Subject: Robotic pool cleaner, new design

Hello,

We supply pool equipment to a large manufacturer, who sells it under its own name and reopens our prices every autumn. They want a corded robotic pool cleaner for private pools up to 12 m long and 4 m deep. It must scrub and vacuum floor, walls and waterline, and be able to shift sideways along the waterline. We expect 30,000 a year. The factory cost should stay under 95 euros without cable and power supply, with room to come down later.

The owner lifts it out by hand, so please keep it under 8.5 kg dry and within 500 x 450 x 330 mm when closed. It comes up full of water: allow 150 N on whatever is held, and 150 N on the cable, because people pull it up by that. The dirt must come out from above, without turning the machine over. Allow for 1 kg of wet leaves and a 25 N pull as the dirt is lifted out.

It should cross 12 m in 70 seconds or less and filter at least 12 m³/h when clean. It runs two hours at a time in chlorinated or salt water up to 35 °C, then dries in the sun.

It must work from our poolside supply, 29 V DC and 120 W, through our two-core floating cable, 8 mm across, with a moulded plug. IEC 60364-7-702 allows no more than 30 V DC in the water. Everything electrical in the robot must be sealed to IP68 for the full depth. Owners damage cables, so a dealer must be able to change one without opening the sealed part.

We are plastics moulders with our own toolroom. Our moulds can have slides but no collapsing cores. Assembly is by hand, and we have no welding or potting line.

Regards,
Purchasing and product management

**Design reasoning**

## What the pool and the owner ask

Under water the robot should weigh almost nothing; out of it, full of water, it pulls 150 N on handle or cable. I also let one front wheel take 150 N when it is set down on a corner. At 4 m the sealed part bears 0.04 MPa. The pump takes most of the 120 W, so the drive must be small.

## Pump beside the basket

| Choice | Taken | Rejected, and why |
|---|---|---|
| Pump and basket | side by side | Stacked: motor unit 156 mm, basket 198 mm and 14 mm under the hull make 368 mm, over the 330 allowed |
| Running gear | two tracks | Four wheels: 200 mm lies open between front and rear ones, where a step's edge can catch the hull |
| Drive | one motor | Two motors steer at will, but add a gearmotor, a shaft seal and a motor bridge to the cost |

The pump stands in front and the basket behind, under a lid that opens 90 degrees. Water rises through a 170 x 25 mm slot into the basket, leaves through four mesh panels, and passes a bulkhead to the pump. The bulkhead's slots are 8.4 mm wide, too narrow for a finger. The lid carries the jet to the rear.

## One motor that also steers

A 17-tooth pinion drives a 66-tooth ring gear in the left front wheel. At 105 rpm the wheel makes 27 rpm. The track's neutral line is at 74 mm radius, which gives 0.21 m/s, or 12 m in 57 s.

A second 17-tooth pinion in that ring turns the front brush at 105 rpm. Its fin tips, at 38.7 mm, run at 0.43 m/s, twice the travel speed, so they scrub. The brush also carries the drive across to the right wheel.

The last pinion on that side is loose. Two dogs, each 35 degrees wide, leave 290 degrees of lost motion. At each reversal the right track stands while the left runs 290/3.88 = 75 degrees of its wheel, or 96 mm. With tracks 364 mm apart the robot turns by up to 15 degrees and crosses the pool in a zigzag. It can't steer to a chosen place; that is the price of one motor. Whether the zigzag reaches the whole floor is open until a trial in a pool; if it doesn't, the second motor comes back.

| Drive | Needed | Available |
|---|---|---|
| Brush | 0.4 N m, estimated | from 1.2 N m rated at the pinion |
| Track pull | about 6 N: 3 N submerged weight and 3 N drag, both estimated | 0.8 x 3.88 / 0.074 = 42 N before losses |
| Pinion tooth | 2.4 N m peak / 17 mm = 141 N | 141 / (7.5 x 2 x 0.3) = 31 MPa, about half of acetal's yield of 65 MPa; fatigue at the rated 16 MPa needs a life test |

Front wheels run on 12 mm steel stub axles. A 150 N corner load acts 23.5 mm outside the frame and bends the 10 mm shank with 36 MPa. The side cover also holds the axle's outer end.

## Moving water, and pushing sideways

A 71 mm axial impeller on a 35 mm hub leaves 3,000 mm² for the water. At 15 m³/h that is 1.4 m/s, or 30 mm per turn at 2,800 rpm, so the blades start with a lead of 31 mm. I estimate 13.5 m³/h through the whole water way at the motor's rated 0.2 N m. There is little torque to spare: as the filters choke, the current limit slows the pump.

Once leaves choke all four filters, the whole suction bends their ribs. Ribs 8 mm deep, 1.8 mm thick and 52 mm apart, ending short of the frame, would bear an estimated 46 MPa, past the yield of PP. So they are 11 mm deep, 2.2 mm thick and at most 35 mm apart, and run onto the frame. With its bar, each rib's section modulus is then 45 mm³ instead of 20, which leaves 46 x 20/45 x 35/52 = 14 MPa, about half the yield.

For the waterline one of two side ports opens. A solenoid valve would need another sealed lead. Instead a sleeve shutter over the impeller has one window, and turns 120 degrees at each pause of the pump: shut, left, right. The jet's swirl winds a sprung vane, and the spring moves the shutter when the pump stops. The pump's current tells the controller which position is the shut one.

## Keeping water out of the motors

Both motors and the board share one box. Its lid can't be welded or potted, so an O-ring seals it. A face seal would need an even clamping force all round. I squeeze the 3 mm cord sideways into 2.3 mm, or 23%, and ten clips only stop the cover lifting.

The long walls are 3.3 mm thick. As clamped plates about 100 mm high they reach 0.5 x 0.04 x 100² / 3.3² = 18 MPa at 4 m; 2.5 mm would give 32 MPa.

The pump motor's heat, about 15 W, needs a way out. Through 3 mm of plastic over its 57 mm face it would meet 3.1 K/W and rise 46 K. A stainless flange leads it into the pumped water, at an estimated 14 K.

## Pieces and tools

At 30,000 a year moulds pay for nearly everything, and walls of about 2.5 mm with draft suit them.

| Pieces | Material | Process and what it asks |
|---|---|---|
| Shell, surround, shroud, lid, handle, side covers | ASA, for sun | moulded; slides for ports and hinge holes |
| Hull, manifold, basket frame and floor | PP, cheap and proof against pool water | moulded; slides for side holes |
| Motor box, cover, bulkhead, side frames, impeller, throat, basket handle | PP-GF30, for stiffness | moulded |
| Wheels, pinions, shutter, vane, latch | acetal | moulded; teeth drawn along their axis |
| Bushes | HDPE, runs in water | moulded with a tapered bore |
| Tracks; brush skins | TPU; TPE | moulded on a core between four jaws |
| Flaps, skirts, inlet sleeve | EPDM | rubber moulded; soft studs strip out |
| Filter panels | PP on polyester mesh | frame moulded round the cloth |
| Brush cores | PVC | extruded and sawn |
| Pump flange | 316 steel | investment cast, then turned |
| Stub axles | 316 steel | cold headed, then drilled and tapped |
| Ballast | 316 steel | sawn bar, drilled |

Bought parts have common interfaces, so they can be quoted again each year: a NEMA 23 pump motor, a geared drive motor, and two identical 8 x 22 x 7 shaft seals.

## Cable, assembly and service

The cable's strain relief slides into a slotted turret on the front shell, and the shroud keeps it there. A slack loop leads to a sealed plug on the motor box. Two screws free the shroud, so a dealer can change the cable with the box shut. Inside, service loops let the cover lie beside the box while its leads are plugged in.

The motor unit is built and leak-tested first. It goes into the open hull, followed by bulkhead, shell and surround. Side frames, brushes, wheels and tracks follow from outside, then manifold, cable, shroud, lid and basket. Three screws free each side cover for work on track and gears.

## Check against the brief

| Target | Verdict |
|---|---|
| 500 x 450 x 330 mm | met: 433 x 402 x 291 mm, tracks stretched |
| 8.5 kg | to be weighed: nominal 6.5 kg, but the groups add up to an estimated 7.3 kg |
| 12 m in 70 s | met at rated speed: 57 s |
| 12 m³/h | to be tested: 13.5 estimated |
| 30 V DC at most, IEC 60364-7-702 | met at 29 V, if your supply's tolerance stays within 1 V |
| 29 V, 120 W | to be tested: rated currents take 3.8 A x 29 V = 110 W, but both peaks together, 6.1 A, would exceed the supply, so the controller slows the pump to hold the two at 4 A together, or 116 W |
| IP68 at 4 m | to be tested: the two shaft seals, which wear, are the weakest point |
| Two-hour runs at 35 °C | to be tested |
| Floor, walls, waterline, sideways shift | to be tested: grip on smooth tiles, the zigzag's reach and the shutter's stepping are the doubts |
| 150 N on the handle | to be tested: its front screws take about 125 N each, 1 MPa round their threads |
| 150 N on the cable | to be tested: 0.7 MPa under the turret's roof |
| 1 kg of leaves, 25 N pull | to be tested: the ribs with every filter choked, at an estimated 14 MPa, and the 25 N pull |
| Emptied from above | met: the basket lifts out and its floor drops open |
| Cable changed with the box shut | met |
| Chlorine, salt and sun | to be tested: acetal needs a long soak in chlorinated water, and the springs of 304 and 301 steel can pit in salt water, so a grade like 316 must be worked out for them |
| Slides only, hand assembly | assembly met: screws, snaps and press fits, no welding or potting; slides to be settled with your toolroom, mould by mould |
| 95 euros | not costed: quotes, piece weights and cycle times must be added up before release; one drive motor, common bought parts and PP for the large hidden pieces serve it |

One more weak spot: the gears run in open water, where sand will wear them. A long run in sandy water must show their life before release; if it is too short, the gap between wheel and side frame needs a sealing lip.

design.py (build123d, millimetres) builds the pieces and their assembly, and ends with product, the parts list, where each made piece names the folder of its shop programs. Its other words: bodies: what moves as one, the first standing still; joins: how the copies of a body hold; joints: a tree, each at 0 in the pose drawn; after: joints that move first; holds_by: the pair that keeps a setting, or hand, or load; lifts_off: kept on by its weight, or free to be pulled out; stops: copies that meet at the end of a range; couples: gears, screws, belts and cables; followers: pushed along until they touch; rolls: how it runs on the floor; springs: their two ends; cables: drawn only; order: each copy with the way it comes from, and how far; show: about six seconds of the product at work; comes_out: pulls right out; along: threaded on before the wire is fixed; limbs: a latch, tab or flap that bends as part of its piece; yearly: how many are made in a year; spec: the ratings, loads, sizes and flows of such a product; drives: what moves each axis; tools: tool points with their payload. Part 1 of 4:

FILE: design.py
"""Tracked robotic pool cleaner with one drive motor, one pump and a top-loading filter basket."""

from functools import cache
from math import acos, asin, atan2, cos, degrees, hypot, pi, radians, sin, tan

from build123d import *


# ---- Moulding practice ----
WALL = 2.5
RIB = 1.6
DRAFT = 0.6  # ribs, bosses and bores
WALL_DRAFT = 1
SEAM = 0.5
PLAY = 0.25  # between moulded faces that move
BARB = 0.5
FAR = 600  # reach of a cutter that goes right through
BOSS, PILOT, CLEAR = 8.4, 3.3, 4.6  # for 4.2 mm thread-forming screws
BOSS_S, PILOT_S, CLEAR_S = 7, 2.8, 3.9  # for 3.5 mm ones
PIN, PIN_HEAD = 4, (7, 1.2)  # knurled hinge pins; the knurl, 4.3 across, isn't drawn
PIN_PRESS, PIN_RUN = 3.9, 4.25

# ---- Running gear: (y, z) of the axles, and x of the faces along them ----
FRONT_R, REAR_R = 77, 37.5  # over the track's ribs
FRONT = (-156, FRONT_R)
REAR = (160.5, REAR_R)
TRACK_IN, TRACK_OUT = 163, 201
TREAD, BELT, COG, TRACK_BEAD = 2, 4.5, 2.4, 0.7  # height of a rib, thickness of the belt, height of a drive tooth and of the beads along its edges
STRETCH = 1.2  # tracks and brush skins are drawn as moulded, this much under the radius they are stretched to: 7.5 mm of a track's length, some 30 N
FRONT_RIM, REAR_RIM = FRONT_R - TREAD - BELT + STRETCH, REAR_R - TREAD - BELT + STRETCH
TREAD_RIBS, TRACK_COGS, FRONT_COGS, REAR_COGS = 46, 127, 60, 28  # halfway through the stretched belt, where it bends, the pitches are 7.74, 7.74 and 7.73
COG_WIDTH, COG_PLAY = 8, 0.5
REBATE, COVER_LAP = 3.4, 1.4  # in the track's outer edge; the side cover laps into it, 2 clear of the stretched belt
MODULE, RING_TEETH, PINION_TEETH, GEAR_WIDTH, BACKLASH = 2, 66, 17, 7.5, 0.3
MESH = MODULE * (RING_TEETH - PINION_TEETH) / 2
BRUSH_R, BRUSH_HALF, BRUSH_FINS, BRUSH_SLITS = REAR_R, 131, 18, 10  # brush and rear roller both sweep the floor
SLIT = (1.3, 10.5)  # width and depth of the slits between a fin's tabs, which the mould's blades can bear
CORE_R, SQUARE, SKIN = 22, 8.5, 2.6
BRUSH_ANGLE = 180 + degrees(asin((FRONT_R - BRUSH_R) / MESH))
BRUSH = (FRONT[0] + MESH * cos(radians(BRUSH_ANGLE)), BRUSH_R)
DRIVE = (FRONT[0] + MESH, FRONT_R)
SPAN = hypot(REAR[0] - FRONT[0], REAR[1] - FRONT[1])
APEX = degrees(atan2(FRONT[1] - REAR[1], FRONT[0] - REAR[0]))  # from the rear axle to the front one
FRAME_R, FRAME_OUT, CARRIER_IN = FRONT_R - 9, 158.5, 131.5
JOURNAL, BUSH_D, BUSH_FLANGE, BUSH_LENGTH, BUSH_LAND = 12, 16, 2, 14, 3
DRIVE_JOURNAL, DRIVE_BUSH_D, PINION_MOUTH = 22, 26, 136
CROSS_PIN, CROSS_PIN_X = (3, 18), 141  # ISO 2338, through the drive's shaft
DOG, DOG_R, DOG_FOOT, DOG_TOP = 35, 11.5, 2, 5.7  # degrees, radius and heights of the two dogs in the cross drive
THRUST = FRAME_OUT + BUSH_FLANGE + PLAY  # where wheels and pinions begin
AXLE_END, AXLE_SHANK, AXLE_FOOT, AXLE_THREAD, AXLE_HOLE = 195, 10, 140, 11, 14
WHEEL_OUT, WHEEL_FLANGE, WEB_GAP = 196, 3, 0.75  # the gap lies between the pinions and a front wheel's web
FRAME_SCREWS, FRAME_SEAT = [(-100, 28), (-18, 96), (56, 28), (98, 66)], 146
COVER_POSTS, COVER_SEAT = [105, 235], 171  # from the front axle toward the rear one

# ---- Hull ----
FLOOR, STEP, DECK = 14, 82, 157
HULL_HALF, HULL_REAR, HULL_FRONT, HULL_NOSE = 134, 122, -144, -168  # under the deck
NOSE_RIBS = range(-115, 116, 10)
INTAKE, INTAKE_Y, INTAKE_TOP = (170, 25), 14, 58.3  # its top rises through the basket's collar, and presses on the sleeve's lip
SPRINGS, SPRING_D, SPRING_WIRE = [(100, 2), (86, 85)], 14, 1.2
SHELL_WELLS, SURROUND_WELLS, WELL_TOP = [(139, -124), (141, -31)], [(146, 18), (132, 136)], 195
BALLAST, BALLAST_X, BALLAST_Y, BALLAST_HOLE = (25, 66, 20), 112.5, (45, 85), 9.5
GUIDE_TOP, BASKET_SINK = 64, 0.4  # suction draws the basket down this far, onto rests under the edges of its floor
BASKET_RESTS = [((86, 62), (98.5, 62)), ((80, 97), (95, 97)), ((84, -15), (84, -5))]  # besides those at the foot of each guide
SKIRTS_Y, SKIRT_STUDS, STUD = (-9, 44), range(-75, 76, 30), 4
DRAIN_X, DRAIN_Y, DRAIN_Z, DRAIN_CELLS, DRAIN_STUD = 58, 88, 104, (-29, 0, 29), 26
BULKHEAD_Y, BULKHEAD_HALF, BULKHEAD_SCREW, BULKHEAD_SEAT = -42, 125.5, (70, -21), 29
FIN, FIN_DRAFT = (122, BULKHEAD_Y + WALL + 0.05, 4.9), 0.5  # x, y and thickness at the root of the fins behind the bulkhead

# ---- Front shell: the right half of its outline at each height ----
SHELL_TOP, SHELL_END, SCOOP_SEAM = 242, -23, 209
BOW = {
    70: [(0, -205), (40, -204), (75, -200), (98, -195), (113, -191), (129, -185), (148, -174), (168, -153), (176, -112), (176, -65), (176, -15)],
    110: [(0, -203), (40, -202), (75, -197), (98, -192), (113, -188), (128, -183), (147, -172), (166, -152), (172, -112), (172, -65), (172, -15)],
    150: [(0, -196), (40, -194), (75, -189), (98, -184), (112, -182), (126, -179), (144, -168), (160, -148), (164, -111), (164, -65), (164, -15)],
    180: [(0, -186), (40, -184), (75, -178), (98, -172), (112, -173), (125, -174), (140, -162), (151, -141), (157, -108), (158, -65), (157, -15)],
    208: [(0, -172), (40, -170), (75, -164), (98, -158), (112, -163), (124, -168), (135, -156), (144, -135), (150, -106), (151, -65), (151, -15)],
    228: [(0, -155), (40, -153), (75, -148), (98, -144), (111, -154), (123, -163), (132, -152), (138, -131), (142, -105), (143, -65), (143, -15)],
    SHELL_TOP: [(0, -140), (40, -138), (75, -135), (98, -134), (110, -148), (122, -160), (130, -149), (134, -129), (136, -104), (136, -65), (136, -15)],
}
SHELL_HEM = [(0, 79), (95, 79, 200), (131, 87, 14), (141, 135, 40), (152, DECK - 1, 12), (200, DECK - 1)]  # (x, z)
SHROUD_PLAN = [(0, -190), (100, -190), (100, -133, 4), (117, -110, 4), (126, -106, 3), (126, -62), (126, -10), (0, -10)]
SHROUD_SCREW, SHROUD_SEAT, LEDGE = (131, -39), 232, 220
HANDLE_SCREWS = [(120, -143), (126, -122)]
PORT = [(-101, 186, 4), (-44, 205, 4), (-44, 216, 3), (-92, 224, 4)]  # (y, z) of the side outlets
PORT_IN = 126.5
LOUVRES = [((-88, 186), (-84.5, 202), (-42, 210)), ((-95, 184), (-89, 212), (-42, 214))]  # (y, z) of foot, knee and end
INSERT = [(0, 99), (60, 99, 14), (80, 139, 4), (40, 146, 150), (0, 146)]  # (x, z)
LENS = [(0, 104), (21, 104, 1), (18, 119, 4), (0, 119)]
TRIM, TRIM_LAP = 1.5, 2.4  # how far grilles stand proud, and lap over their windows

# ---- Vaults: y, half width, foot, crown and fullness of each cross section ----
BANK = [(-150, 181, 155, 166, 4), (-105, 181, 155, 182, 3.3), (-62, 181, 155, 211, 2.8), (-20, 181, 155, 243, 2.5), (40, 179, 155, 255, 2.5),
        (92, 174, 155, 258, 2.5), (135, 165, 155, 260, 2.5), (170, 150, 155, 258, 2.5), (200, 132, 155, 254, 2.5)]
DOME = [(-92, 133, 213, 283, 2.6), (-62, 141, 213, 284, 2.6), (-32, 149, 213, 286, 2.6), (-2, 155, 213, 289, 2.6), (45, 145, 219, 289, 2.7),
        (92, 133, 227, 283, 2.8), (130, 117, 232, 273, 2.9), (162, 108, 230, 258, 3), (190, 105, 220, 238, 3)]
CANOPY = [(-175, 150, 190, 250, 3), (-145, 150, 190, 261, 3), (-115, 148, 190, 269, 3), (-85, 144, 190, 273, 3), (-55, 147, 190, 270, 3), (-25, 152, 190, 268, 3)]
ARCH = [(-203, 139, 225, 255, 2.7), (-185, 139, 225, 270, 2.7), (-164, 139, 225, 278, 2.7), (-138, 140, 225, 280, 2.7), (-100, 141, 225, 274, 2.7)]

# ---- Surround ----
HEM, BANK_TOP, WELL_LIP = 155, 243, 214
WELL_LEDGE, WELL_STEP = [(-100, 220), (160, 236)], 4  # (y, z) and width of the ledge round the basket
STERN = [(0, -142), (170, -142, 3), (200, -126, 3), (200, 118, 3), (145, 163, 60), (80, 190, 200), (0, 190)]
STERN_DRAFT = 4
FLANK = [(0, -200), (172, -200), (172, -143), (161, -141, 5), (159.5, -100, 200), (156, -58, 200), (151.5, SHELL_END + SEAM), (0, SHELL_END + SEAM)]
TONGUE, SILL = 100, 216  # the gap that the lid's tail swings in

# ---- Lid, drawn shut ----
HINGE, LID_OPEN = (152, 230), 90
LID = Pos(0, *HINGE) * Rot(-LID_OPEN, 0, 0) * Pos(0, -HINGE[0], -HINGE[1])
SHOULDER, LID_TAIL, LID_SETBACK = 139, 218, 3.2  # the tail is narrower, and set back so that it swings inside the surround
CHEEK, WING_RIB = (TONGUE - 5.6, TONGUE - 1.2), (134, -18)
LID_EDGE = [(-89, 295), (-78, 264, 100), (-63, 237, 60), (-44, LEDGE + 1.5, 20), (-2, LEDGE + 1.5, 10), (45, 232, 200), (SHOULDER - 12, BANK_TOP + 1),
            (SHOULDER + 1, BANK_TOP + 1), (SHOULDER + 5, 222, 3), (174, LID_TAIL), (260, LID_TAIL)]  # (y, z)
PANEL_Z = 243
PANEL_SCREWS, DUCT_SCREWS = [(100, 8)], [(62, 6), (62, 83)]
PANEL = [(0, -18), (127, -18, 10), (104, 125, 12), (0, 125)]
DUCT_HALF, MOUTH = 50, ((-36, 245.5), (-50, 277))
RAMP_RIBS = [(5, 148), (15.5, 147), (26, 145), (36.5, 142)]  # under the duct's rear edge
FLOAT = [(DUCT_HALF + 1.5, -13, 3), (121, -13, 6), (100, 119, 7), (DUCT_HALF + 1.5, 119, 3)]
VENT, BEZEL = [(0, 109), (45, 109, 6), (45, 148, 6), (0, 148)], [(0, 98), (54, 98, 9), (58, 162, 9), (0, 162)]
SLATS = range(VENT[0][1] - 5, VENT[-1][1] - 4, 6)
LATCH_Z, LATCH_TAB, LATCH_X, LOOP = 277.5, 18, 17, (-78, -66)
HOOK_X, HOOK_Y, HOOK_BARB, HOOK_SLOPE, LATCH_TIP, LATCH_ROOT = 45, -96, 1.8, 20, -107, -84
LATCH_BACK, LATCH_LEAF = -86.5, 1.3  # the paddle's rear edge, and the thickness of the tabs where they bend
LATCH_SNAP, LATCH_SLIT, LATCH_BARB = (5, 1), 1.2, 0.8  # width and thickness of the springy tongue in each tab, the slits beside it, and its barb
BEAD = [(0, -12), (118.6, -12, 4), (98, 119.3, 4), (0, 119.3)]  # closes on the basket's rim

# ---- Shroud and handle ----
SCOOP = [(-176, 203, 0), (-155, 228, 0), (-108, 278, 0)]  # (y, z) on the centre line
RECESS, RECESS_Z = [(0, -160), (34, -160), (46, -108, 10), (56, -20), (0, -20)], 258
WINGS = [(126, -52, 4), (138, -44, 3), (138, -31, 3), (61, -30.5, 12), (50, -69, 10), (0, -69)]
SLOTS, SLOT_X, SLOT_PITCH = 12, 66, 4.8
WING_PAD, WING_RISE = [(45, -104), (57, -102, 4), (63, -79, 3), (96, -72, 60), (140, -54), (140, -28), (45, -28)], 1.5  # a step along the slots, which runs forward beside the latch
CABLE_AT, CABLE_SEAT, CABLE_D, TURRET_D = (74, -149), 228, 8, 32  # the cable leaves by a turret on the seam between shell and shroud
GLAND, GLAND_NECK, GLAND_FOOT, TURRET_ROOF, PLUG_D = (31, 4), 14, (24, 5), 3.2, 25  # the strain relief's cap, waist and foot
TOES_X, SHELL_LIP = (52, 95), 5  # the shroud's toes hook under a lip of the shell
GRIP = [(0, -187), (60, -187, 200), (112, -172, 45), (130, -148, 50), (137, -109, 5), (120, -112, 6), (100, -144, 30), (50, -155, 200), (0, -155)]
GRIP_UNDER = [(0, 259), (55, 259, 200), (109, SHELL_TOP), (200, SHELL_TOP)]  # (x, z)
LINER_SCREW = (42, -169)

# ---- Basket ----
BASKET = [(0, -21), (121, -21, 3), (99, 119, 3), (0, 119)]
RIM, LEDGE_Z, BASKET_FOOT, BASKET_DRAFT, BASKET_FLANGE, COLLAR = 241, 223, 46, 2, 9, 2
POST_RIBS = [((113, -19), (113, -24)), ((92, 117), (92, 122)), ((118, -14), (123, -13)), ((98, 111), (103, 112))]  # under the flange, on both faces of each corner post
WINDOW_Z, WINDOWS = (66, 212), {"front": (103, 6, 2), "rear": (83, 5, 3), "side": (53, 3, 6.5)}  # half width at mid height, cells across, lap of the frame
BAIL_WIDTH, BAIL_T, BAIL_IN = 16, 6.5, COLLAR + 0.6
BAIL_Z = LEDGE_Z + BAIL_WIDTH / 2 + 0.1  # folded, the handle lies on the flange
DOOR_Z, DOOR_HINGE, DOOR_LUG, CLASP_HALF = 43.4, (107.5, 40), 66, 10
SPOUT, SPOUT_TOP, SLEEVE_STUD = WALL + 2, 58, 96  # the collar round the floor's slot
PANEL_T, MESH_T = 3, 0.3

# ---- Motor unit and manifold
PUMP_Y = -96
BOX_LEFT, BOX_RIGHT, BOX_HALF, BOX_FOOT, BOX_TOP, BOX_RIM = -114, 94, 43, 36, 138, 8
BOX_SIDE = 3.3  # the long walls bear 5 m of water
BOX_FORKS, BOX_PADS, FORK_STUD = [(-72, -156), (52, -156)], (-85, 60), 7
CLIPS_X, CLIP_HALF, CLIP_T, CLIP_BARB = [-92, -38, 18, 72], 11, 2.3, 1.1
CORD, GROOVE, BOX_TONGUE, RIM_DEPTH = 3, (4.6, 5.5), (0.1, 2.3, 5), 8  # width and depth of the box's channel; inside, outside and depth of the cover's tongue in it
CORD_ROOM = 3.8  # between the channel's floor and a shoulder at the tongue's root
SHAFT, SHAFT_FLAT, SEAT_D, SEAT = 8, 3, 22, 7  # 8 x 22 x 7 lip seal
SEAT_LEAD, SHAFT_LEAD = 0.6, (0.75, 2)  # lead-ins that spare the seals
GEARHEAD, GEARHEAD_X, GEARHEAD_PILOT, DRIVE_TIP = 42, (-109, -79), (SEAT_D - 0.1, 6), -146
FLANGE_T, SPIGOT_D, SPIGOT_TOP, SPIGOT_CORD, SPIGOT_GLAND = 3, 44, 149, 2.5, (48, 3.3)  # the pump's steel flange, and the room of its O-ring
PUMP_D, PUMP_FACE, PUMP_BOLTS, PUMP_PILOT = 57, BOX_TOP - FLANGE_T, 47.14 / 2, (38.1, 1.6)  # NEMA 23 face
BOARD, BOARD_R, BOARD_T, BOARD_AT, BOARD_HOLES = (112, 66), 3, 1.6, (29, PUMP_Y, 47), (50, 27)
SOCKET_AT, GASKET = (77, -121), 1
HEADERS = {"supply": (48, -15), "pump": (25, 27), "drive": (19, -27), "hall": (35, -27)}  # middles, on the board
MOTOR_FEET, MOTOR_FOOT_Z = [(GEARHEAD_X[1] + 8, DRIVE[0] + side * 22) for side in (-1, 1)], DRIVE[1] - GEARHEAD / 2 - 2
COVER_TOP, CRADLE_X = BOX_TOP + 3, (-104, -88)
THROAT_D, THROAT_Z, THROAT_LEGS, THROAT_HALF = 73, (160, 192), (42, 36), 60
IMPELLER_D, IMPELLER_Z, PUMP_TIP = 71, (160, 186), 179
DRUM_D, DRUM_TOP, DRUM_WALL = 35, 176, 2.2  # the hub that carries the blades
BLADES, BLADE_SWEEP, BLADE_LEAD = 3, 75, (31, 51)  # the lead at nose and tail: anticlockwise at 2800 rpm they lift about 15 m3/h against 6 kPa, with 0.18 N m, the seal included
BLADE_ROOT, BLADE_TIP, BLADE_EDGE = 2.5, 1.5, 0.8  # thickness halfway along root and tip, and at nose and tail
TRAY_TOP, GUARD_RINGS = THROAT_Z[1] + WALL, (27, 18)
ARM_Y, ARM_TOP, ARM_END = (-97, -50), 221, PORT_IN - 1.5
HOOD_SCREWS = [(55, -104), (110, -103)]
SHUTTER_R, SHUTTER_Z, SHUTTER_STEP, SHUTTER_WINDOW = 38.5, (195.2, 199, 218), 120, 56  # foot, top of its spokes, top
PIVOT_FOOT, RATCHET, RATCHET_TOP, OVERRUN = 198.5, (8.5, 9.7), 206, 5  # root and tip of its three teeth; degrees by which a pawl passes a tooth
PAWL_R, PAWL_T, PAWL_SPAN = 12.5, 1, 90
VANE_R, VANE_REST, VANE_SWING, VANE_LUG = 35, 26, SHUTTER_STEP + 2 * OVERRUN, 40
TOOTH_AT = VANE_REST - PAWL_SPAN  # the face of the tooth that the vane's pawl rests on
BACK_STOP_AT = TOOTH_AT + SHUTTER_STEP + OVERRUN
PAWL_NOSE, BACK_STOP_LENGTH, BACK_STOP_LEAN = RATCHET[0] + 0.1, 14.5, 6  # the back stop's leaf leans outward from the ratchet's tangent by these degrees
COIL_R, COIL_WIRE, COIL_PITCH, COILS, COIL_LEG, COIL_Z = 6.6, 0.7, 0.8, 12, 14, 219.2
PEG_R, PEG_D, HOOD_PEG = 14, 3, 270  # the pegs that the spring's legs press on


# ---- Sketches and features that the mouldings share ----
def whole(half):
    """A closed outline from its right half; end points on the axis lie on straight edges."""
    right = [p for p in half if p[0]]
    return right + [(-p[0], *p[1:]) for p in reversed(right)]


def both(points):
    return [(side * x, y) for x, y in points for side in (1, -1)]


def four(centre, dx, dy):
    return [(centre[0] + i * dx, centre[1] + j * dy) for i in (1, -1) for j in (1, -1)]


def oblong(x0, x1, y0, y1, r=0):
    return [(x0, y0, r), (x1, y0, r), (x1, y1, r), (x0, y1, r)]


def contour(points, inset=0):
    """A polygon of (x, y, corner radius), moved inward by inset."""
    corners = [Vector(p[0], p[1]) for p in points]
    turn = 1 if sum(a.cross(b).Z for a, b in zip(corners, corners[1:] + corners[:1])) > 0 else -1
    pieces = []
    for k, (corner, point) in enumerate(zip(corners, points)):
        a, b = (corner - corners[k - 1]).normalized(), (corners[(k + 1) % len(corners)] - corner).normalized()
        bend = atan2(a.cross(b).Z, a.dot(b))
        corner += Vector(0, 0, turn).cross(a + b) * (inset / (1 + a.dot(b)))
        if len(point) > 2 and point[2]:
            r = max(point[2] - inset * turn * (1 if bend > 0 else -1), 0.3)
            reach = r * tan(abs(bend) / 2)
            pieces.append([corner - a * reach, corner + (b - a).normalized() * (r / cos(bend / 2) - r), corner + b * reach])
        else:
            pieces.append([corner])
    edges = []
    for k, (piece, following) in enumerate(zip(pieces, pieces[1:] + pieces[:1])):
        assert (following[0] - piece[-1]).dot(corners[(k + 1) % len(corners)] - corners[k]) > 0, f"no room for the radius at {points[k]}"
        if len(piece) == 3:
            edges.append(Edge.make_three_point_arc(*piece))
        edges.append(Edge.make_line(piece[-1], following[0]))
    return Wire(edges)


def prism(points, z0, z1, draft=0, inset=0, at=Plane.XY):
    """An outline raised from z0 to z1, narrowing by the draft angle on the way."""
    foot = at * Pos(0, 0, z0) * contour(points, inset)
    if not draft:
        return Solid.extrude(Face(foot), at.z_dir * (z1 - z0))
    return Solid.make_loft([foot, at * Pos(0, 0, z1) * contour(points, inset + abs(z1 - z0) * tan(radians(draft)))], ruled=True)


def post(centre, d, z0, z1, draft=DRAFT, at=Plane.XY):
    """A round boss or core pin, d across at z0, narrowing toward z1."""
    base = Plane(at.from_local_coords((*centre, z0)), at.x_dir, at.z_dir * (1 if z1 > z0 else -1))
    if not draft:
        return Solid.make_cylinder(d / 2, abs(z1 - z0), base)
    return Solid.make_cone(d / 2, d / 2 - abs(z1 - z0) * tan(radians(draft)), abs(z1 - z0), base)


def bore(centre, d, z0, z1, at=Plane.XY):
    return post(centre, d, z0, z1, 0, at)


def block(x0, x1, y0, y1, z0, z1):
    return prism(oblong(x0, x1, y0, y1), z0, z1)


def below(z):
    return block(-FAR, FAR, -FAR, FAR, -FAR, z)


def sideways(profile, x0=-FAR, x1=FAR, inset=0):
    """A (y, z) profile run along x."""
    return prism(profile, x0, x1, inset=inset, at=Plane.YZ)


def lengthways(profile, y0=-FAR, y1=FAR, inset=0):
    """An (x, z) profile run along y."""
    return prism(profile, -y0, -y1, inset=inset, at=Plane.XZ)


def under(line):
    """Closes a profile line downward."""
    return [(line[0][0], -FAR), line[0][:2], *line[1:-1], line[-1][:2], (line[-1][0], -FAR)]


def pilot(centre, d, z0, z1, at=Plane.XY):
    """The cored hole for a thread-forming screw that enters at z0."""
    return post(centre, d + 0.08, z0, z1, 0.55, at)


def rib(a, b, z0, z1, thick=RIB, at=Plane.XY):
    """A drafted rib from a to b, rooted at z0."""
    side = Vector(b[1] - a[1], a[0] - b[0]).normalized() * (thick / 2)
    return prism([(p[0] + k * side.X, p[1] + k * side.Y) for p, k in ((a, 1), (b, 1), (b, -1), (a, -1))], z0, z1, DRAFT, at=at)


def polar(r, angle):
    return r * cos(radians(angle)), r * sin(radians(angle))


def around(solid, count, start=0):
    return [solid.rotate(Axis.Z, start + 360 * k / count) for k in range(count)]


def pair(solid):
    return [solid, solid.mirror(Plane.YZ)]


def cut(*solids):
    add(list(solids), mode=Mode.SUBTRACT)


def keep(solid):
    add(solid, mode=Mode.INTERSECT)


def common(first, *others):
    with BuildPart(mode=Mode.PRIVATE) as shared:
        add(first)
        for other in others:
            keep(other)
    return shared.part


def dished(body, r):
    """Rounds the edges of a tub's bottom."""
    return body.fillet(r, body.faces().sort_by(Axis.Z)[0].edges())


def turned(profile, angle=360):
    """An (r, z) profile revolved about z."""
    return Solid.revolve(Face(Plane.XZ * contour(profile)), angle, Axis.Z)


def sector(inner, outer, foot, top, start, angle):
    """A part of a ring about z, anticlockwise from start."""
    return turned([(inner, foot), (outer, foot), (outer, top), (inner, top)], angle).rotate(Axis.Z, start)


# ---- Sculpted skins, each moved inward by inset ----
def refined(values):
    """Adds a point on a smooth curve between each two."""
    v = [values[0] * 3 - values[1] * 3 + values[2], *values, values[-1] * 3 - values[-2] * 3 + values[-3]]
    return [p for a, b, c, d in zip(v, v[1:], v[2:], v[3:]) for p in (b, ((b + c) * 9 - a - d) / 16)] + [values[-1]]


def skin(grid, inset, axis, drop):
    """Lofts rows of points that lie in planes across axis; each row is closed by straight edges that reach drop further."""
    wires = []
    for i, row in enumerate(grid):
        points = []
        for j, point in enumerate(row):
            along = row[min(j + 1, len(row) - 1)] - row[max(j - 1, 0)]
            normal = along.cross(grid[min(i + 1, len(grid) - 1)][j] - grid[max(i - 1, 0)][j]).normalized()
            flat = normal - axis * normal.dot(axis)
            points.append(point - flat * (inset / flat.dot(flat)))
        feet = [points[-1], points[-1] + drop, points[0] + drop, points[0]]
        wires.append(Wire([Edge.make_spline(points, parameters=list(range(len(points)))), *(Edge.make_line(a, b) for a, b in zip(feet, feet[1:]))]))
    return Solid.make_loft(wires)


@cache
def bow(inset=0):
    rows = [refined([Vector(x * side, y, z) for side, half in ((-1, row[:0:-1]), (1, row)) for x, y in half]) for z, row in BOW.items()]
    return skin(list(zip(*(refined(column) for column in zip(*rows)))), inset, Vector(0, 0, 1), Vector(0, 10, 0))


def vault(rows, inset):
    grid = []
    for y, half, foot, crown, n in zip(*(refined(column) for column in zip(*rows))):
        turns = [radians(a) for a in (1.5, 7, 16, 27, 38, 49, 59, 68, 76, 83)]
        right = [Vector(half * cos(t) * (r := (cos(t) ** n + sin(t) ** n) ** (-1 / n)), y, foot + (crown - foot) * sin(t) * r) for t in turns]
        grid.append([Vector(-p.X, y, p.Z) for p in right] + [Vector(0, y, crown)] + right[::-1])
    return skin(grid, inset, Vector(0, 1, 0), Vector(0, 0, -40))


@cache
def dome(inset=0):
    return vault(DOME, inset)


def stern(inset=0):
    return prism(whole(STERN), HEM - 50, 300, STERN_DRAFT, inset - 50 * tan(radians(STERN_DRAFT)))


@cache
def bank(inset=0):
    return common(vault(BANK, inset), stern(inset), below(BANK_TOP - inset))


@cache
def lid_body(inset=0):
    return common(dome(inset), stern(inset + LID_SETBACK))


@cache
def shell_body(inset=0):
    return common(bow(inset), below(SHELL_TOP - inset))


@cache
def shroud_body(inset=0):
    """The deck between handle and lid, with the finger scoop in front and the latch recess in the middle."""
    rows = [[Vector(x, y + 0.0013 * x * x * (1 - (z - SCOOP_SEAM) / 90), z) for x in range(-160, 161, 40)] for y, z, _ in SCOOP]
    scoop = skin(list(zip(*(refined(column) for column in zip(*rows)))), inset, Vector(0, 0, 1), Vector(0, 200, 0))
    with BuildPart(mode=Mode.PRIVATE) as body:
        add(common(vault(CANOPY, inset), scoop))
        add(pair(common(vault(CANOPY, inset - WING_RISE), prism(WING_PAD, SHROUD_SEAT + 6, 280, WALL_DRAFT, inset - 0.5))))
        cut(prism(whole(RECESS), RECESS_Z - inset, 290, -20, -inset * 0.7))
        cut(post(CABLE_AT, TURRET_D + 2 * SEAM + 2 * inset, CABLE_SEAT - 2 - inset, 290, -WALL_DRAFT))
        cut(*pair(prism(oblong(SHROUD_SCREW[0] - 6, 170, SHROUD_SCREW[1] - 6, 0, 5), SHROUD_SEAT + WALL - inset, 290, -8, -inset)))
    return body.part


@cache
def grip_body(inset=0, rounding=0):
    body = common(vault(ARCH, inset), prism(whole(GRIP), SHELL_TOP - 4, 290, 2, inset)).solid()
    return body.fillet(rounding, max(body.faces(), key=lambda face: face.center().Z).edges()) if rounding else body


def basket_well(inset=0):
    """The flared and stepped opening of the surround, round the basket's flange."""
    narrow, wide = (prism(whole([(0, -70), (128.5, -70), (99, 119, 4), (0, 119)]), WELL_LIP - 10, 260, -8, inset - BASKET_FLANGE + 2 - step) for step in (0, WELL_STEP))
    return narrow.fuse(wide.cut(sideways(under([(y, z + inset) for y, z in WELL_LEDGE]))))


# ---- Outer mouldings ----
def make_front_shell():
    with BuildPart() as shell:
        add(shell_body())
        cut(shell_body(WALL))
        # A lip for the shroud's toes, with a gusset at each end
        x = SHROUD_PLAN[1][0] + 0.3
        add(common(block(-x, x, -200, -140, SCOOP_SEAM - WALL, SCOOP_SEAM + 1), bow(WALL / 2)).cut(bow(WALL).translate((0, SHELL_LIP, 0))))
        add(pair(common(rib((x, -170), (x, -147), SHELL_TOP, SCOOP_SEAM - WALL - 2, 3), bow(WALL / 2))))
        # The cable's turret, on a tongue that reaches into the shroud. Its roof is slotted toward the rear for the strain relief's waist
        foot = SCOOP_SEAM - 0.2
        tongue = common(turret_bay(), block(-FAR, FAR, -FAR, CABLE_AT[1], foot, CABLE_SEAT - 0.5))
        add(common(tongue, bow(WALL / 2)))
        cut(shell_hem(), shroud_seat().cut(tongue))
        add(turret().cut(common(bow(WALL / 2), below(foot))))
        cut(turret(WALL), *turret_slots())
        # Two knees lead the cable's pull down into the wall
        (x, y), reach = CABLE_AT, TURRET_D / 2 - 0.9
        knee = common(sideways([(-200, DECK + 4), (y - 32, DECK + 4), (y - 0.2, foot - 5), (y - 0.2, SCOOP_SEAM), (-200, SCOOP_SEAM)]), bow(WALL / 2))
        add([common(rib((x + side, -195), (x + side, y + 1), SCOOP_SEAM, DECK, 2.4), knee) for side in (reach, -reach)])
        # Ledges that carry the shroud
        add(pair(common(block(SHROUD_SCREW[0] - 5, 170, SHROUD_SCREW[1] - 4.8, SHELL_END + 2, LEDGE - WALL, LEDGE), bow(WALL / 2))))
        cut(lid_seat())
        for at in both([SHROUD_SCREW]):
            add(post(at, BOSS, LEDGE - 1, SHROUD_SEAT))
            cut(pilot(at, PILOT, SHROUD_SEAT, LEDGE - 5))
        # Bosses for the hull's screws
        for at, top in zip(both(SHELL_WELLS), (SHELL_TOP, SHELL_TOP, LEDGE - 1, LEDGE - 1)):
            add(common(post(at, BOSS, WELL_TOP, top, -DRAFT), bow(WALL / 2)))
            cut(common(pilot(at, PILOT, WELL_TOP, top - 1.5), bow(WALL - 0.3)))
        cut(*(bore(at, CLEAR, SHELL_TOP - 5, 300) for at in both(HANDLE_SCREWS)))
        cut(sideways(PORT, -FAR, -120), sideways(PORT, 120, FAR))
        cut(lengthways(whole(INSERT), -FAR, -170))
    return shell.part


def turret(inset=0):
    return post(CABLE_AT, TURRET_D - 2 * inset, CABLE_SEAT - inset * TURRET_ROOF / WALL, SCOOP_SEAM - 5 - inset, -DRAFT)


def turret_bay(gap=0):
    """The shroud's notch round the turret, open toward the nose."""
    (x, y), r = CABLE_AT, TURRET_D / 2 + 0.4 + gap
    return prism([(x - r, -200), (x + r, -200), (x + r, y + r, r - 0.1), (x - r, y + r, r - 0.1)], SCOOP_SEAM - 6, CABLE_SEAT + 1, DRAFT)


def turret_slots():
    x, y = CABLE_AT
    waist, foot = GLAND_NECK / 2 + 0.15, GLAND_FOOT[0] / 2 + 0.3
    return [prism([(x - waist, y - waist, waist - 0.1), (x + waist, y - waist, waist - 0.1), (x + waist, y + 30), (x - waist, y + 30)], CABLE_SEAT - TURRET_ROOF - 1, CABLE_SEAT + 1, -DRAFT),
            prism(oblong(x - foot, x + foot, y, y + 30), CABLE_SEAT - TURRET_ROOF, 190, -DRAFT)]


def shell_hem(inset=0):
    return lengthways(whole(under(SHELL_HEM)[1:]), inset=inset)


def shroud_seat(inset=0):
    return prism(whole(SHROUD_PLAN), SCOOP_SEAM + inset, 300, -1, inset + 0.5)


def lid_seat(inset=0):
    """The rear edge of the front shell, which the lid's side wings meet."""
    edge = [(y - 1, z - 1.5) for y, z, *_ in LID_EDGE[:4]]
    return sideways([edge[0], (*edge[1], 100), (*edge[2], 60), (edge[3][0] - 1, LEDGE, 3), (SHELL_END, LEDGE), (SHELL_END + 4, 60), (40, 60), (40, 295)], inset=inset)


def make_surround():
    with BuildPart() as surround:
        add(bank())
        cut(bank(WALL))
        add(common(basket_well(-WALL), bank(WALL / 2), block(-FAR, FAR, -FAR, FAR, WELL_LIP, FAR)))
        # Cheeks, each with a pocket that the hinge pin lies in
        add(pair(common(prism(oblong(TONGUE, TONGUE + WALL + 0.4, 130, 190), BANK_TOP, HINGE[1] - 7, DRAFT), bank(WALL / 2))))
        add(pair(prism(hinge_pocket(), BANK_TOP - 1, HINGE[1] - PIN_RUN / 2 - 2, DRAFT, -2.2)))
        cut(*pair(prism(hinge_pocket(), HINGE[1] - PIN_RUN / 2, BANK_TOP + 1, -DRAFT)))
        cut(*pair(hinge_notch()))
        add(pair(common(prism(oblong(CHEEK[0] - 0.2, CHEEK[1], 129.3, 150), 229, 206, DRAFT), LID * lid_under())))  # the open lid's cheeks lean on these
        cut(basket_well(), below(HEM), prism(whole(FLANK), 0, 300))
        cut(tail_gap())
        for at in both(SURROUND_WELLS):
            add(common(post(at, BOSS, WELL_TOP, BANK_TOP, -DRAFT), bank(WALL / 2)))
            cut(common(pilot(at, PILOT, WELL_TOP, BANK_TOP), bank(WALL - 0.3)))
    return surround.part


def hinge_pocket():
    return oblong(TONGUE + WALL + 0.4, TONGUE + 11, HINGE[0] - PIN_RUN / 2, HINGE[0] + PIN_RUN / 2, 1)


def hinge_notch():
    return prism(oblong(TONGUE - 2, TONGUE + WALL + 1.6, HINGE[0] - PIN_RUN / 2, HINGE[0] + PIN_RUN / 2), HINGE[1] + PIN_RUN / 2, HINGE[1] - 12, -DRAFT)


def tail_gap():
    return common(prism(oblong(-TONGUE, TONGUE, 100, 220), BANK_TOP, SILL, DRAFT, -0.05), sideways([(90, 228), (137, 228), (146, SILL - 1), (230, SILL - 1), (230, 300), (90, 300)]))


def shroud_outline(inset=0):
    return prism(whole(SHROUD_PLAN[:5] + WINGS), SCOOP_SEAM + SEAM + inset, 300, DRAFT, SEAM + 0.3 + inset)


def toe_notch(x):
    """Room for the shell's lip, and the y of the shell's inside there."""
    y = min(p.Y for p, _ in bow(WALL).find_intersection_points(Axis((x, 0, SCOOP_SEAM - WALL), (0, 1, 0))))
    return block(x - 3, x + 3, -FAR, y + SHELL_LIP + 2.6, SCOOP_SEAM - WALL - PLAY, SCOOP_SEAM + SEAM), y


def make_shroud():
    with BuildPart() as shroud:
        add(shroud_body())
        cut(shroud_body(WALL))
        # A skirt closes the seam along each side
        add(pair(common(shroud_body(WALL / 2), block(SHROUD_PLAN[2][0] - 3, 128, -140, WINGS[0][1] - 4, SHELL_TOP - WALL, FAR)).cut(shroud_outline(2))))
        keep(shroud_outline())
        # Toes, which take the pull of the latch
        for x in TOES_X:
            notch, y = toe_notch(x)
            web = rib((x, y - 4), (x, y + 15), 240, SCOOP_SEAM - 10, 3.2)
            add(pair(common(web, shroud_body(WALL / 2)).cut(below(SCOOP_SEAM + SEAM))))
            add(pair(common(web, block(0, FAR, y + 2, FAR, 0, SCOOP_SEAM + SEAM)).cut(notch)))
        # Two rows of air slots, the latch holes and the notch for the cable's turret
        slots = [(SLOT_X + k * SLOT_PITCH, -78 + 0.5 * k + 0.08 * k * k, 262 - 1.5 * k) for k in range(SLOTS)]
        cut(*(slot for x, y, z in slots for slot in pair(prism(oblong(x - 1, x + 1, y - 4, y + 4, 0.9), z, 280, -DRAFT))))
        cut(*pair(block(HOOK_X - 5, HOOK_X + 2.5, HOOK_Y - 12, HOOK_Y + PLAY, 240, 300)))
        cut(*pair(block(7, 25, -72, -60, 240, 300)))
        cut(turret_bay(SEAM), *(bore(at, CLEAR, 200, 300) for at in both([SHROUD_SCREW])))
    return shroud.part


def grip_under(rise=0):
    return lengthways(whole(under([(x, z + rise, *r) for x, z, *r in GRIP_UNDER])[1:]))


def make_handle():
    with BuildPart() as handle:
        add(grip_body(0, 3))
        cut(grip_body(WALL, 1), grip_under())
        for at, foot, d, hole in [(at, SHELL_TOP, BOSS, PILOT) for at in both(HANDLE_SCREWS)] + [(at, 264, BOSS_S, PILOT_S) for at in both([LINER_SCREW])]:
            add(common(post(at, d, foot, 290, -DRAFT), grip_body(WALL / 2)))
            cut(common(pilot(at, hole, foot, 290), grip_body(WALL - 0.3)))
        cut(prism(oblong(-5, 5, -174, -169.5, 2.2), 260, 300))  # air slot
    return handle.part


def make_handle_liner():
    """Closes the underside of the grip"""
    with BuildPart() as liner:
        add(common(grip_under(WALL), prism(whole(GRIP), 230, 290, inset=WALL + 1.3), block(-98, 98, -FAR, FAR, 0, FAR)))
        for at in both([LINER_SCREW]):
            add(post(at, 12, 255, 264, 3))
            cut(post(at, 8, 254, 262, 3), bore(at, CLEAR_S, 255, 270))
        cut(grip_under())
    return liner.part


def lid_under(rise=0):
    return sideways(under([(-FAR / 2, 295)] + [(y + rise, z + rise, *r) for y, z, *r in LID_EDGE]))


def lid_shoulder(inset=0):
    return prism([(TONGUE - 0.6, SHOULDER, 7), (200, SHOULDER), (200, 300), (TONGUE - 0.6, 300)], BANK_TOP - 30, 300, -DRAFT, inset + 0.3)


def make_lid():
    with BuildPart() as lid:
        add(lid_body())
        cut(lid_body(WALL))
        cut(*pair(lid_shoulder()))
        # Hinge cheeks, and a gusset beside each
        add(pair(common(prism(oblong(*CHEEK, SHOULDER - 8, 200), 270, 210, DRAFT), lid_body(WALL / 2))))
        add(pair(common(rib((82, SHOULDER - 3), (82, 200), 270, 220, 2.4), sideways([(130, 270), (136, 252), (160, 236), (200, 236), (200, 270)]), lid_body(WALL / 2))))
        add(pair(common(rib((82, HINGE[0] - 4), (CHEEK[0] + 1, HINGE[0] - 4), 270, PANEL_Z + 2, 2.4), lid_body(WALL / 2))))  # boxes cheek and gusset
        # An angled rib stiffens each wing
        x, y = WING_RIB
        add(pair(common(prism([(x, y), (160, y), (160, y + 2), (x + 2, y + 2), (x + 2, y + 8), (x, y + 8)], 262, PANEL_Z - 3, DRAFT), dome(WALL / 2))))
        cut(lid_under())
        cut(bore(HINGE, PIN_PRESS, -FAR, FAR, Plane.YZ))
        cut(prism(whole(VENT), 200, 300))
        for at, foot in [(at, PANEL_Z + WALL) for at in both(PANEL_SCREWS)] + [(at, PANEL_Z + WALL + 2) for at in both(DUCT_SCREWS)]:
            add(common(post(at, BOSS, foot, 300, -DRAFT), dome(WALL / 2)))
            cut(common(pilot(at, PILOT, foot, 300), dome(WALL - 0.3)))
        # Loops for the latch's tabs, on a stiffening rib, and a stop behind each
        for x in (LATCH_X, -LATCH_X):
            add(common(prism(oblong(x - LATCH_TAB / 2 - 2.4, x + LATCH_TAB / 2 + 2.4, *LOOP), LATCH_Z - 2, 300, -DRAFT), dome(WALL / 2)))
            add(common(rib((x - LATCH_TAB / 2, LOOP[1] + 6.5), (x + LATCH_TAB / 2, LOOP[1] + 6.5), 290, LATCH_Z - 1, 2.2), dome(WALL / 2)))
        add(common(prism(whole([(0, -76), (30, -76, 40), (48, -70), (47.4, -68.4), (30, -74.3, 38), (0, -74.3)]), LATCH_Z + 1, 300, -DRAFT), dome(WALL / 2)))
        cut(*pair(loop_slot()))
    return lid.part


def loop_slot(reach=-84):
    return prism(oblong(LATCH_X - LATCH_TAB / 2 - 0.1, LATCH_X + LATCH_TAB / 2 + 0.1, LATCH_Z, LATCH_Z + 2.2), -LOOP[1] - 1, -reach, -DRAFT, at=Plane.XZ)


# ---- Trim that snaps into windows ----
def barb(plane, root):
    """A snap arm. The plane lies on the back of the wall at the window's edge, with x over the wall and z toward the flange, root away."""
    profile = [(-1.9, root), (-0.2, root), (-0.1, 0), (BARB, 0), (BARB - 0.05, -0.8), (-0.5, -4), (-1.6, -4)]
    return common(prism(profile, -5, 5, at=Plane(plane.origin, plane.x_dir, -plane.y_dir)), prism(oblong(-4, 4, -3.5, 3.5), root, -5, DRAFT, at=plane))


def barb_window(plane, start=-0.1):
    """The steel that forms the barb's face passes through the flange here."""
    return prism(oblong(start, 1, -3.6, 3.6), 0, 12, -DRAFT, at=plane)


def catch_planes(spots, back, at):
    """A plane for each (u, v, direction) on a window's edge, just behind the curved wall."""
    planes = []
    for u, v, angle in spots:
        out = at.from_local_coords(polar(1, angle)) - at.origin
        corners = [at.from_local_coords((u, v)) + out * a + at.z_dir.cross(out) * b for a in (0, BARB) for b in (-3.5, 3.5)]
        depth = min(max(p.dot(at.z_dir) for p, _ in back.find_intersection_points(Axis(c, at.z_dir))) for c in corners)
        planes.append(Plane(at.from_local_coords((u, v, depth - 0.1)), out, at.z_dir))
    return planes


def lifted(body, at, height):
    return body.translate(at.z_dir * height)


def flange(outline, body, at, reach, lap=0):
    """A thin plate that lies on the body's surface."""
    with BuildPart(mode=Mode.PRIVATE) as plate:
        add(common(prism(outline, *reach, inset=-lap, at=at), lifted(body, at, TRIM + 0.05)))
        cut(lifted(body, at, 0.05))
    return plate.part


def snap_in(planes, root):
    add([barb(plane, root) for plane in planes])
    cut(*(barb_window(plane) for plane in planes))


@cache
def port_catches():
    (y0, z0, _), (y1, z1, _), (y2, z2, _), (y3, z3, _) = PORT
    return catch_planes([((y0 + y1) / 2, (z0 + z1) / 2, degrees(atan2(z1 - z0, y1 - y0)) - 90), ((y2 + y3) / 2, (z2 + z3) / 2, degrees(atan2(z3 - z2, y3 - y2)) - 90)], bow(WALL), Plane.YZ)


@cache
def make_right_grille():
    """A side jet leaves here."""
    face = lifted(bow(), Plane.YZ, TRIM / 2)
    with BuildPart() as grille:
        add(flange(PORT, bow(), Plane.YZ, (130, 180), TRIM_LAP))
        add(common(prism(PORT, 160, PORT_IN, DRAFT, 0.1, Plane.YZ), face))
        snap_in(port_catches(), WALL + 0.6)
        cut(prism(PORT, 165, PORT_IN - 1, -DRAFT, 2.1, Plane.YZ))
        passage = prism(PORT, 165, PORT_IN, 0, 1, Plane.YZ)
        for k, (foot, knee, end) in enumerate(LOUVRES):  # they turn down well ahead of the barbs, so that the rim can spring there
            blade = [foot, (*knee, 3), end, (end[0], end[1] - 1.9), (knee[0] + 1.6, knee[1] - 1.8, 1.2), (foot[0] + 1.9, foot[1])]
            add(common(prism(blade, 160, 137 + k / 10, DRAFT, at=Plane.YZ), passage, lifted(bow(), Plane.YZ, TRIM - 0.3)))
    return grille.part


def make_left_grille():
    with BuildPart() as grille:
        add(make_right_grille().mirror(Plane.YZ))
    return grille.part


@cache
def insert_catches():
    return catch_planes([(40, INSERT[0][1], -90), (-40, INSERT[0][1], -90), (0, INSERT[-1][1], 90)], bow(WALL), Plane.XZ)


@cache
def lens_catches():
    return catch_planes([(0, LENS[0][1], -90), (0, LENS[-1][1], 90)], lifted(bow(), Plane.XZ, 0.05), Plane.XZ)


def spigot(outline, body, at, reach, depth):
    """A low wall that locates a plate in its window."""
    with BuildPart(mode=Mode.PRIVATE) as wall:
        add(common(prism(outline, *reach, inset=0.15, at=at), lifted(body, at, TRIM / 2)))
        cut(prism(outline, *reach, inset=1.7, at=at), lifted(body, at, -depth))
    return wall.part


def make_nose_insert():
    with BuildPart() as insert:
        add(flange(whole(INSERT), bow(), Plane.XZ, (170, 220), TRIM_LAP))
        add(spigot(whole(INSERT), bow(), Plane.XZ, (170, 220), 2))
        snap_in(insert_catches(), WALL + 0.9)
        cut(lengthways(whole(LENS), -220, -170))
    return insert.part


def lens_seat():
    return lifted(bow(), Plane.XZ, TRIM + 0.05)


def make_lens():
    with BuildPart() as lens:
        add(flange(whole(LENS), lens_seat(), Plane.XZ, (170, 220), TRIM_LAP))
        add(spigot(whole(LENS), lens_seat(), Plane.XZ, (170, 220), 1.5))
        # An oval bead and a pip on its face
        face = lifted(lens_seat(), Plane.XZ, 0.5)
        oval = oblong(-13, 13, LENS[0][1] + 6, LENS[-1][1] - 1, 3.9)
        add(flange(oval, face, Plane.XZ, (170, 220)).cut(lengthways(oval, inset=1)))
        add(flange(oblong(-4, 4, LENS[0][1] + 2, LENS[0][1] + 4.4, 1), face, Plane.XZ, (170, 220)))
        snap_in(lens_catches(), TRIM + 0.9)
    return lens.part


@cache
def vent_catches():
    return catch_planes([(0, VENT[0][1], -90), (22, VENT[-1][1], 90), (-22, VENT[-1][1], 90)], dome(WALL), Plane.XY)


def make_lid_grille():
    """The main jet leaves here."""
    with BuildPart() as grille:
        add(flange(whole(BEZEL), dome(), Plane.XY, (240, 300)))
        add(spigot(whole(VENT), dome(), Plane.XY, (240, 300), 2))
        snap_in(vent_catches(), WALL + 2.2)
        keep(lifted(dome(), Plane.XY, TRIM + 0.06))
        cut(prism(whole(VENT), 240, 300, inset=2))
        slab = common(prism(whole(VENT), 240, 300, inset=1), lifted(dome(), Plane.XY, TRIM - 0.2)).cut(lifted(dome(), Plane.XY, -1.5))
        add([common(block(-50, 50, y - 1, y + 1, 240, 300), slab) for y in SLATS[2:]])
        add([common(block(x - 1, x + 1, 100, 160, 240, 300), slab.translate((0, 0, -0.1))) for x in (-11, 11)])
        # A crest on each slat sweeps back over the bezel
        for y in SLATS:
            tip = 45 + y / 16
            crest = whole([(0, y - 0.6), (46, y - 0.6, 5), (tip, y + 7), (tip - 1, y + 7.7), (45.5, y + 0.6, 3.8), (0, y + 0.6)])
            add(flange(crest, lifted(dome(), Plane.XY, 0.9), Plane.XY, (240, 300)))
    return grille.part


# ---- The inside of the lid ----
def panel_body(inset=0):
    return dished(prism(whole(PANEL), PANEL_Z + inset, 290, -15, inset * 0.79 - 0.5), 6 - inset)


def duct_gap(inset=0):
    return prism(oblong(-DUCT_HALF - 0.3, DUCT_HALF + 0.3, -60, 160), PANEL_Z + WALL + inset, 300, -DRAFT, inset)


def make_lid_panel():
    z = PANEL_Z + 0.5
    with BuildPart() as panel:
        add(panel_body())
        cut(panel_body(WALL))
        keep(dome(WALL + 1))
        add(block(-DUCT_HALF, DUCT_HALF, MOUTH[0][0], 0, PANEL_Z, PANEL_Z + WALL))  # floor of the duct's mouth
        cut(duct_gap())
        add(pair(common(rib((DUCT_HALF - 3.4, -45), (DUCT_HALF - 3.4, PANEL[0][1]), z, PANEL_Z + 13, 1.8), behind_mouth(0.3), block(0, FAR, MOUTH[0][0] + 0.2, FAR, 0, FAR))))  # its sides, which centre the duct
        # Baffles that hang into the basket, the bead that its rim is sprung against, and stiffeners
        add(common(rib((-98, 13), (98, 13), z, PANEL_Z - 9, 1.8), lengthways(oblong(-97, 97, PANEL_Z - 8, 260, 6))))
        add(common(rib((-92, 23), (92, 23), z, PANEL_Z - 6, 1.8), lengthways(oblong(-91, 91, PANEL_Z - 5, 260, 4))))
        add(prism(whole(BEAD), z, RIM + 0.05, DRAFT, -RIB / 2).cut(prism(whole(BEAD), z, RIM, -DRAFT, RIB / 2)))
        for a, b in (((112, -3), (96, 100)), ((48, -8), (48, 10)), ((48, 26), (48, 117))):
            add(pair(rib(a, b, z, PANEL_Z - 1.5)))
        add([rib((-46, y), (46, y), z, PANEL_Z - 1.5) for y in (104, 108, 112, 116)] + [post((0, 59), 2.4, z, PANEL_Z - 0.8)])
        # A sloping fin, which meets the basket's handle if that is left up
        add(common(rib((-70, 86), (34, 86), z, 215, 2), lengthways([(-67, 250), (-66, PANEL_Z - 2), (20, 224, 6), (31, PANEL_Z - 4), (32, 250)])))
        add(common(rib((14, 60), (14, 86), z, 215, 2), sideways([(63, 250), (64, PANEL_Z - 1), (86, 227), (86, 250)])))
        cut(*(bore(at, CLEAR, 235, 250) for at in both(PANEL_SCREWS + DUCT_SCREWS)))
        cut(block(-9.5, -6.5, -25, -19, 235, 250))  # air slot
    return panel.part

def duct_arch(foot):
    top = MOUTH[1][1]
    return whole([(DUCT_HALF + (PANEL_Z - foot) * tan(radians(DRAFT)), foot), (DUCT_HALF - 0.3, top - 10, 12), (26, top, 60), (0, top)])


def behind_mouth(shift=0):
    """All that lies to the rear of the slanted joint between manifold and lid duct."""
    (y0, z0), (y1, z1) = MOUTH
    lean = (y1 - y0) / (z1 - z0)
    return sideways([(y0 + shift - 30 * lean, z0 - 30), (FAR, z0 - 30), (FAR, z1 + 30), (y1 + shift + 30 * lean, z1 + 30)])


def duct_ramp(rise=0):
    foot = PANEL_Z + WALL
    return sideways(under([(-100, foot + rise), (123 - rise / 4, foot + rise), (153 - rise / 4, foot + 11 + rise), (200, foot + 11 + rise)]))


def make_lid_duct():
    foot, end = PANEL_Z + WALL, VENT[0][1] - 3
    with BuildPart() as duct:
        add(lengthways(duct_arch(230), -70, end))
        add(common(lengthways(duct_arch(230), -70, 0, -1.8).cut(behind_mouth(5))))  # bead round the mouth
        cut(lengthways(duct_arch(220), -80, end + 1, 2))
        cut(lengthways(duct_arch(220), -80, 0, 0.6).cut(behind_mouth(2)))  # and a rebate inside it
        keep(behind_mouth())
        # The open end under the grille, with the ramp that turns the jet upward
        add(pair(common(rib((DUCT_HALF - 1.2, end - 6), (DUCT_HALF - 1.2, 138), foot, 268, 2.1), dome(WALL + 0.6))))
        add(common(duct_ramp(2.2), prism(whole([(DUCT_HALF - 1, 121), (DUCT_HALF - 1, 137.5), (22, 148, 100), (0, 148)]), 0, FAR)))
        for x, y in DUCT_SCREWS:
            add(pair(prism([(DUCT_HALF - 1, y - 5), (x + 5, y - 5, 4.9), (x + 5, y + 5, 4.9), (DUCT_HALF - 1, y + 5)], foot, foot + 2)))
        cut(duct_ramp(), *(bore(at, CLEAR, 235, 250) for at in both(DUCT_SCREWS)))
        add([common(rib((x, y - 7), (x, y + 1.5), 260, 245), duct_ramp(1.8)).cut(duct_ramp(-2)) for x, y in both(RAMP_RIBS)])
    return duct.part


def float_holes():
    foot = PANEL_Z + WALL
    return [post(at, 11, foot, 300) for at in PANEL_SCREWS] + [prism(oblong(40, x + 6, y - 6, y + 6, 5), foot, 300, -2) for x, y in DUCT_SCREWS]


@cache
def make_right_float():
    """Closed-cell foam, shut in the lid round its bosses. With the ballast it sets the robot upright, at some 3 N under water"""
    with BuildPart() as foam:
        add(prism(FLOAT, PANEL_Z + WALL, 295, 2))
        keep(dome(WALL + 0.6))
        cut(*float_holes())
    return foam.part


def make_left_float():
    with BuildPart() as foam:
        add(make_right_float().mirror(Plane.YZ))
    return foam.part


def latch_hollow(inset, top):
    return prism(whole([(0, LATCH_TIP), (HOOK_X - 1, LATCH_TIP, 5), (HOOK_X + 9.5, -80), (0, -80)]), LATCH_Z - 7, top, DRAFT, inset)


def make_latch():
    """A paddle on two springy tabs: lifting it with about 16 N swings the hooks out from under the shroud.
    Their barbs slope along that swing, so friction doesn't lock them; a pull on the lid itself turns them further in."""
    top, front, catch = LATCH_Z + 2, LATCH_TIP, hook_tip()
    plan = whole([(0, front), (HOOK_X - 1, front, 5), (HOOK_X + 7, LATCH_BACK), (0, LATCH_BACK)])
    with BuildPart() as latch:
        add(prism(plan, LATCH_Z - 6, top, DRAFT))
        cut(latch_hollow(2.4, LATCH_Z), *pair(hook_window()))
        stop, fork, (wide, thick) = LOOP[0] - 2.3, LOOP[0] + 4, LATCH_SNAP
        tongue = [(fork, LATCH_Z), (LOOP[1] + 0.2, LATCH_Z), (LOOP[1] + 0.2, LATCH_Z - LATCH_BARB), (LOOP[1] + 1, LATCH_Z - LATCH_BARB),
                  (LOOP[1] + 3.5, LATCH_Z + 0.2), (LOOP[1] + 3.5, LATCH_Z + thick), (fork + 1, LATCH_Z + thick), (fork, top - 0.1)]
        for x in (LATCH_X, -LATCH_X):
            leaf = [(stop, top - 0.1), (stop - 0.8, LATCH_Z + LATCH_LEAF), (LATCH_BACK + 0.8, LATCH_Z + LATCH_LEAF), (LATCH_BACK - 0.2, top - 0.1)]
            tab = [(-92, LATCH_Z), (LOOP[1] + 3, LATCH_Z), (LOOP[1] + 5, LATCH_Z + 0.6), (LOOP[1] + 5, top - 0.1), *leaf, (-92, top - 0.1)]
            add(sideways(tab, x - LATCH_TAB / 2, x + LATCH_TAB / 2))
            add(block(x - LATCH_TAB / 2, x + LATCH_TAB / 2, stop, LOOP[0] - 0.3, LATCH_Z - 1, LATCH_Z + 1))  # stops against the loop
            # Two rails bear in the loop; the tongue between them bends up to pass through it, and its barb drops behind
            cut(block(x - wide / 2 - LATCH_SLIT, x + wide / 2 + LATCH_SLIT, fork, 0, 0, FAR))
            add(sideways(tongue, x - wide / 2, x + wide / 2))
        root = catch + (HOOK_BARB + 0.1) * tan(radians(HOOK_SLOPE))
        hook = [(HOOK_Y - 6.3, top - 1), (HOOK_Y - 0.1, top - 1), (HOOK_Y - 0.1, root), (HOOK_Y + HOOK_BARB, catch), (HOOK_Y + HOOK_BARB - 0.1, catch - 1),
                (HOOK_Y - 1.5, catch - 5.5), (HOOK_Y - 5.8, catch - 5.5)]
        add(pair(common(sideways(hook, 0, 60), prism(oblong(HOOK_X - 4.4, HOOK_X - 1.2, -120, -80), top, catch - 6, DRAFT))))
        cut(*pair(hook_window().cut(below(root + 0.5))))
    return latch.part


def hook_tip():
    return RECESS_Z - WALL - 1.1


def hook_window():
    """The steel that forms a barb passes through the paddle here."""
    return prism(oblong(HOOK_X - 4.6, HOOK_X - 1.1, HOOK_Y - 0.1, HOOK_Y + HOOK_BARB + 0.2), hook_tip(), 290, -DRAFT)


# ---- Hull
def hull_body(inset=0):
    with BuildPart(mode=Mode.PRIVATE) as tub:
        add(dished(prism(oblong(-HULL_HALF, HULL_HALF, HULL_NOSE, HULL_REAR, 12), DECK + 1, FLOOR + inset, WALL_DRAFT, inset), 5 - inset))
        cut(sideways([(-300, 0), (HULL_FRONT + 2.8, 0), (HULL_FRONT + 1.2, STEP, 3), (-300, STEP)], inset=-inset))
    return tub.part


def hull_side(z):
    """x of the hull's outer side at that height."""
    return HULL_HALF - (DECK + 1 - z) * tan(radians(WALL_DRAFT))


def transom(x):
    """The outside of the rear wall, at the middle of a drain."""
    lean = radians(WALL_DRAFT)
    return Plane((x, HULL_REAR - (DECK + 1 - DRAIN_Z) * tan(lean), DRAIN_Z), (-1, 0, 0), (0, cos(lean), -sin(lean)))


def intake(foot, top, inset=0, draft=WALL_DRAFT):
    return prism(oblong(-INTAKE[0] / 2, INTAKE[0] / 2, INTAKE_Y - INTAKE[1] / 2, INTAKE_Y + INTAKE[1] / 2, 2), foot, top, draft, inset)


def hull_towers():
    """Hollow towers, open below: place, foot, top, diameter at the foot, draft."""
    forks = [(at, STEP, BOX_TOP - WALL, 14, 1.8) for at in BOX_FORKS]
    return forks, [(at, DECK - WALL, WELL_TOP, 16, WALL_DRAFT) for at in both(SHELL_WELLS + SURROUND_WELLS)]


def hull_holes(reach):
    """The holes in the right, left and rear walls, running out to reach."""
    right = [pilot(at, PILOT, FRAME_SEAT, hull_side(at[1]) - 0.5, Plane.YZ) for at in FRAME_SCREWS]
    left = [hole.mirror(Plane.YZ) for hole in right] + [bore(DRIVE, CROSS_PIN[1] + 6, -126, -reach, Plane.YZ)]
    rear = [lengthways(oblong(x + k - 12, x + k + 12, DRAIN_Z - 17, DRAIN_Z + 17, 3), 114, reach) for x in (DRAIN_X, -DRAIN_X) for k in DRAIN_CELLS]
    rear += [bore((x + k, transom(x).from_local_coords((0, DRAIN_STUD)).Z), STUD, -114, -reach, Plane.XZ) for x in (DRAIN_X, -DRAIN_X) for k in DRAIN_CELLS]
    return right, left, rear


def basket_guides():
    """Ribs that centre the basket's foot, with a slope to lead it in, and rests that keep its floor shut against the suction."""
    lines = [((HULL_HALF, y), (90, y)) for y in (28, 104)] + [((22, HULL_REAR), (22, 105)), ((34, -28), (34, -6))]
    top, rest = GUIDE_TOP, DOOR_Z - BASKET_SINK
    with BuildPart(mode=Mode.PRIVATE) as guides:
        add([common(guide, hull_body(WALL / 2)) for a, b in lines for guide in pair(rib(a, b, FLOOR + 1, top, 2.4))])
        cut(basket_body(-0.3, rest), prism(whole(BASKET), top + 1, top - 9, 25, 1.5))
        add([solid for a, b in BASKET_RESTS for solid in pair(rib(a, b, FLOOR + 1, rest, 2.4))])
    return guides.part


def fin_body():
    x, y, thick = FIN
    return prism(oblong(x, 180, y, y + thick), FLOOR + 1, LEDGE - WALL - 0.3, FIN_DRAFT)


def suction_walls():
    """With bulkhead, deck and surround they shut the room round the basket, so that the pump draws through the intake."""
    aloft, roof = block(-FAR, FAR, -FAR, FAR, DECK - 1, FAR), bank(WALL + SEAM)
    walls = [common(fin_body(), hull_body(WALL / 2)), common(fin_body(), bow(WALL + SEAM), aloft), common(rib((148, SHELL_END + 3.5), (185, SHELL_END + 3.5), DECK - 1, 225, 2.8), roof)]
    walls.append(common(rib((TONGUE + 1.4, 128), (TONGUE + 1.4, 195), DECK - 1, HINGE[1] - 7.3, 2.8), roof).cut(basket_well(-WALL - 0.4).cut(below(WELL_LIP - 0.3))))
    return [solid for wall in walls for solid in pair(wall)] + [rib((-TONGUE - 2, 128.2), (TONGUE + 2, 128.2), DECK - 1, WELL_LIP - 0.3, 2.8)]
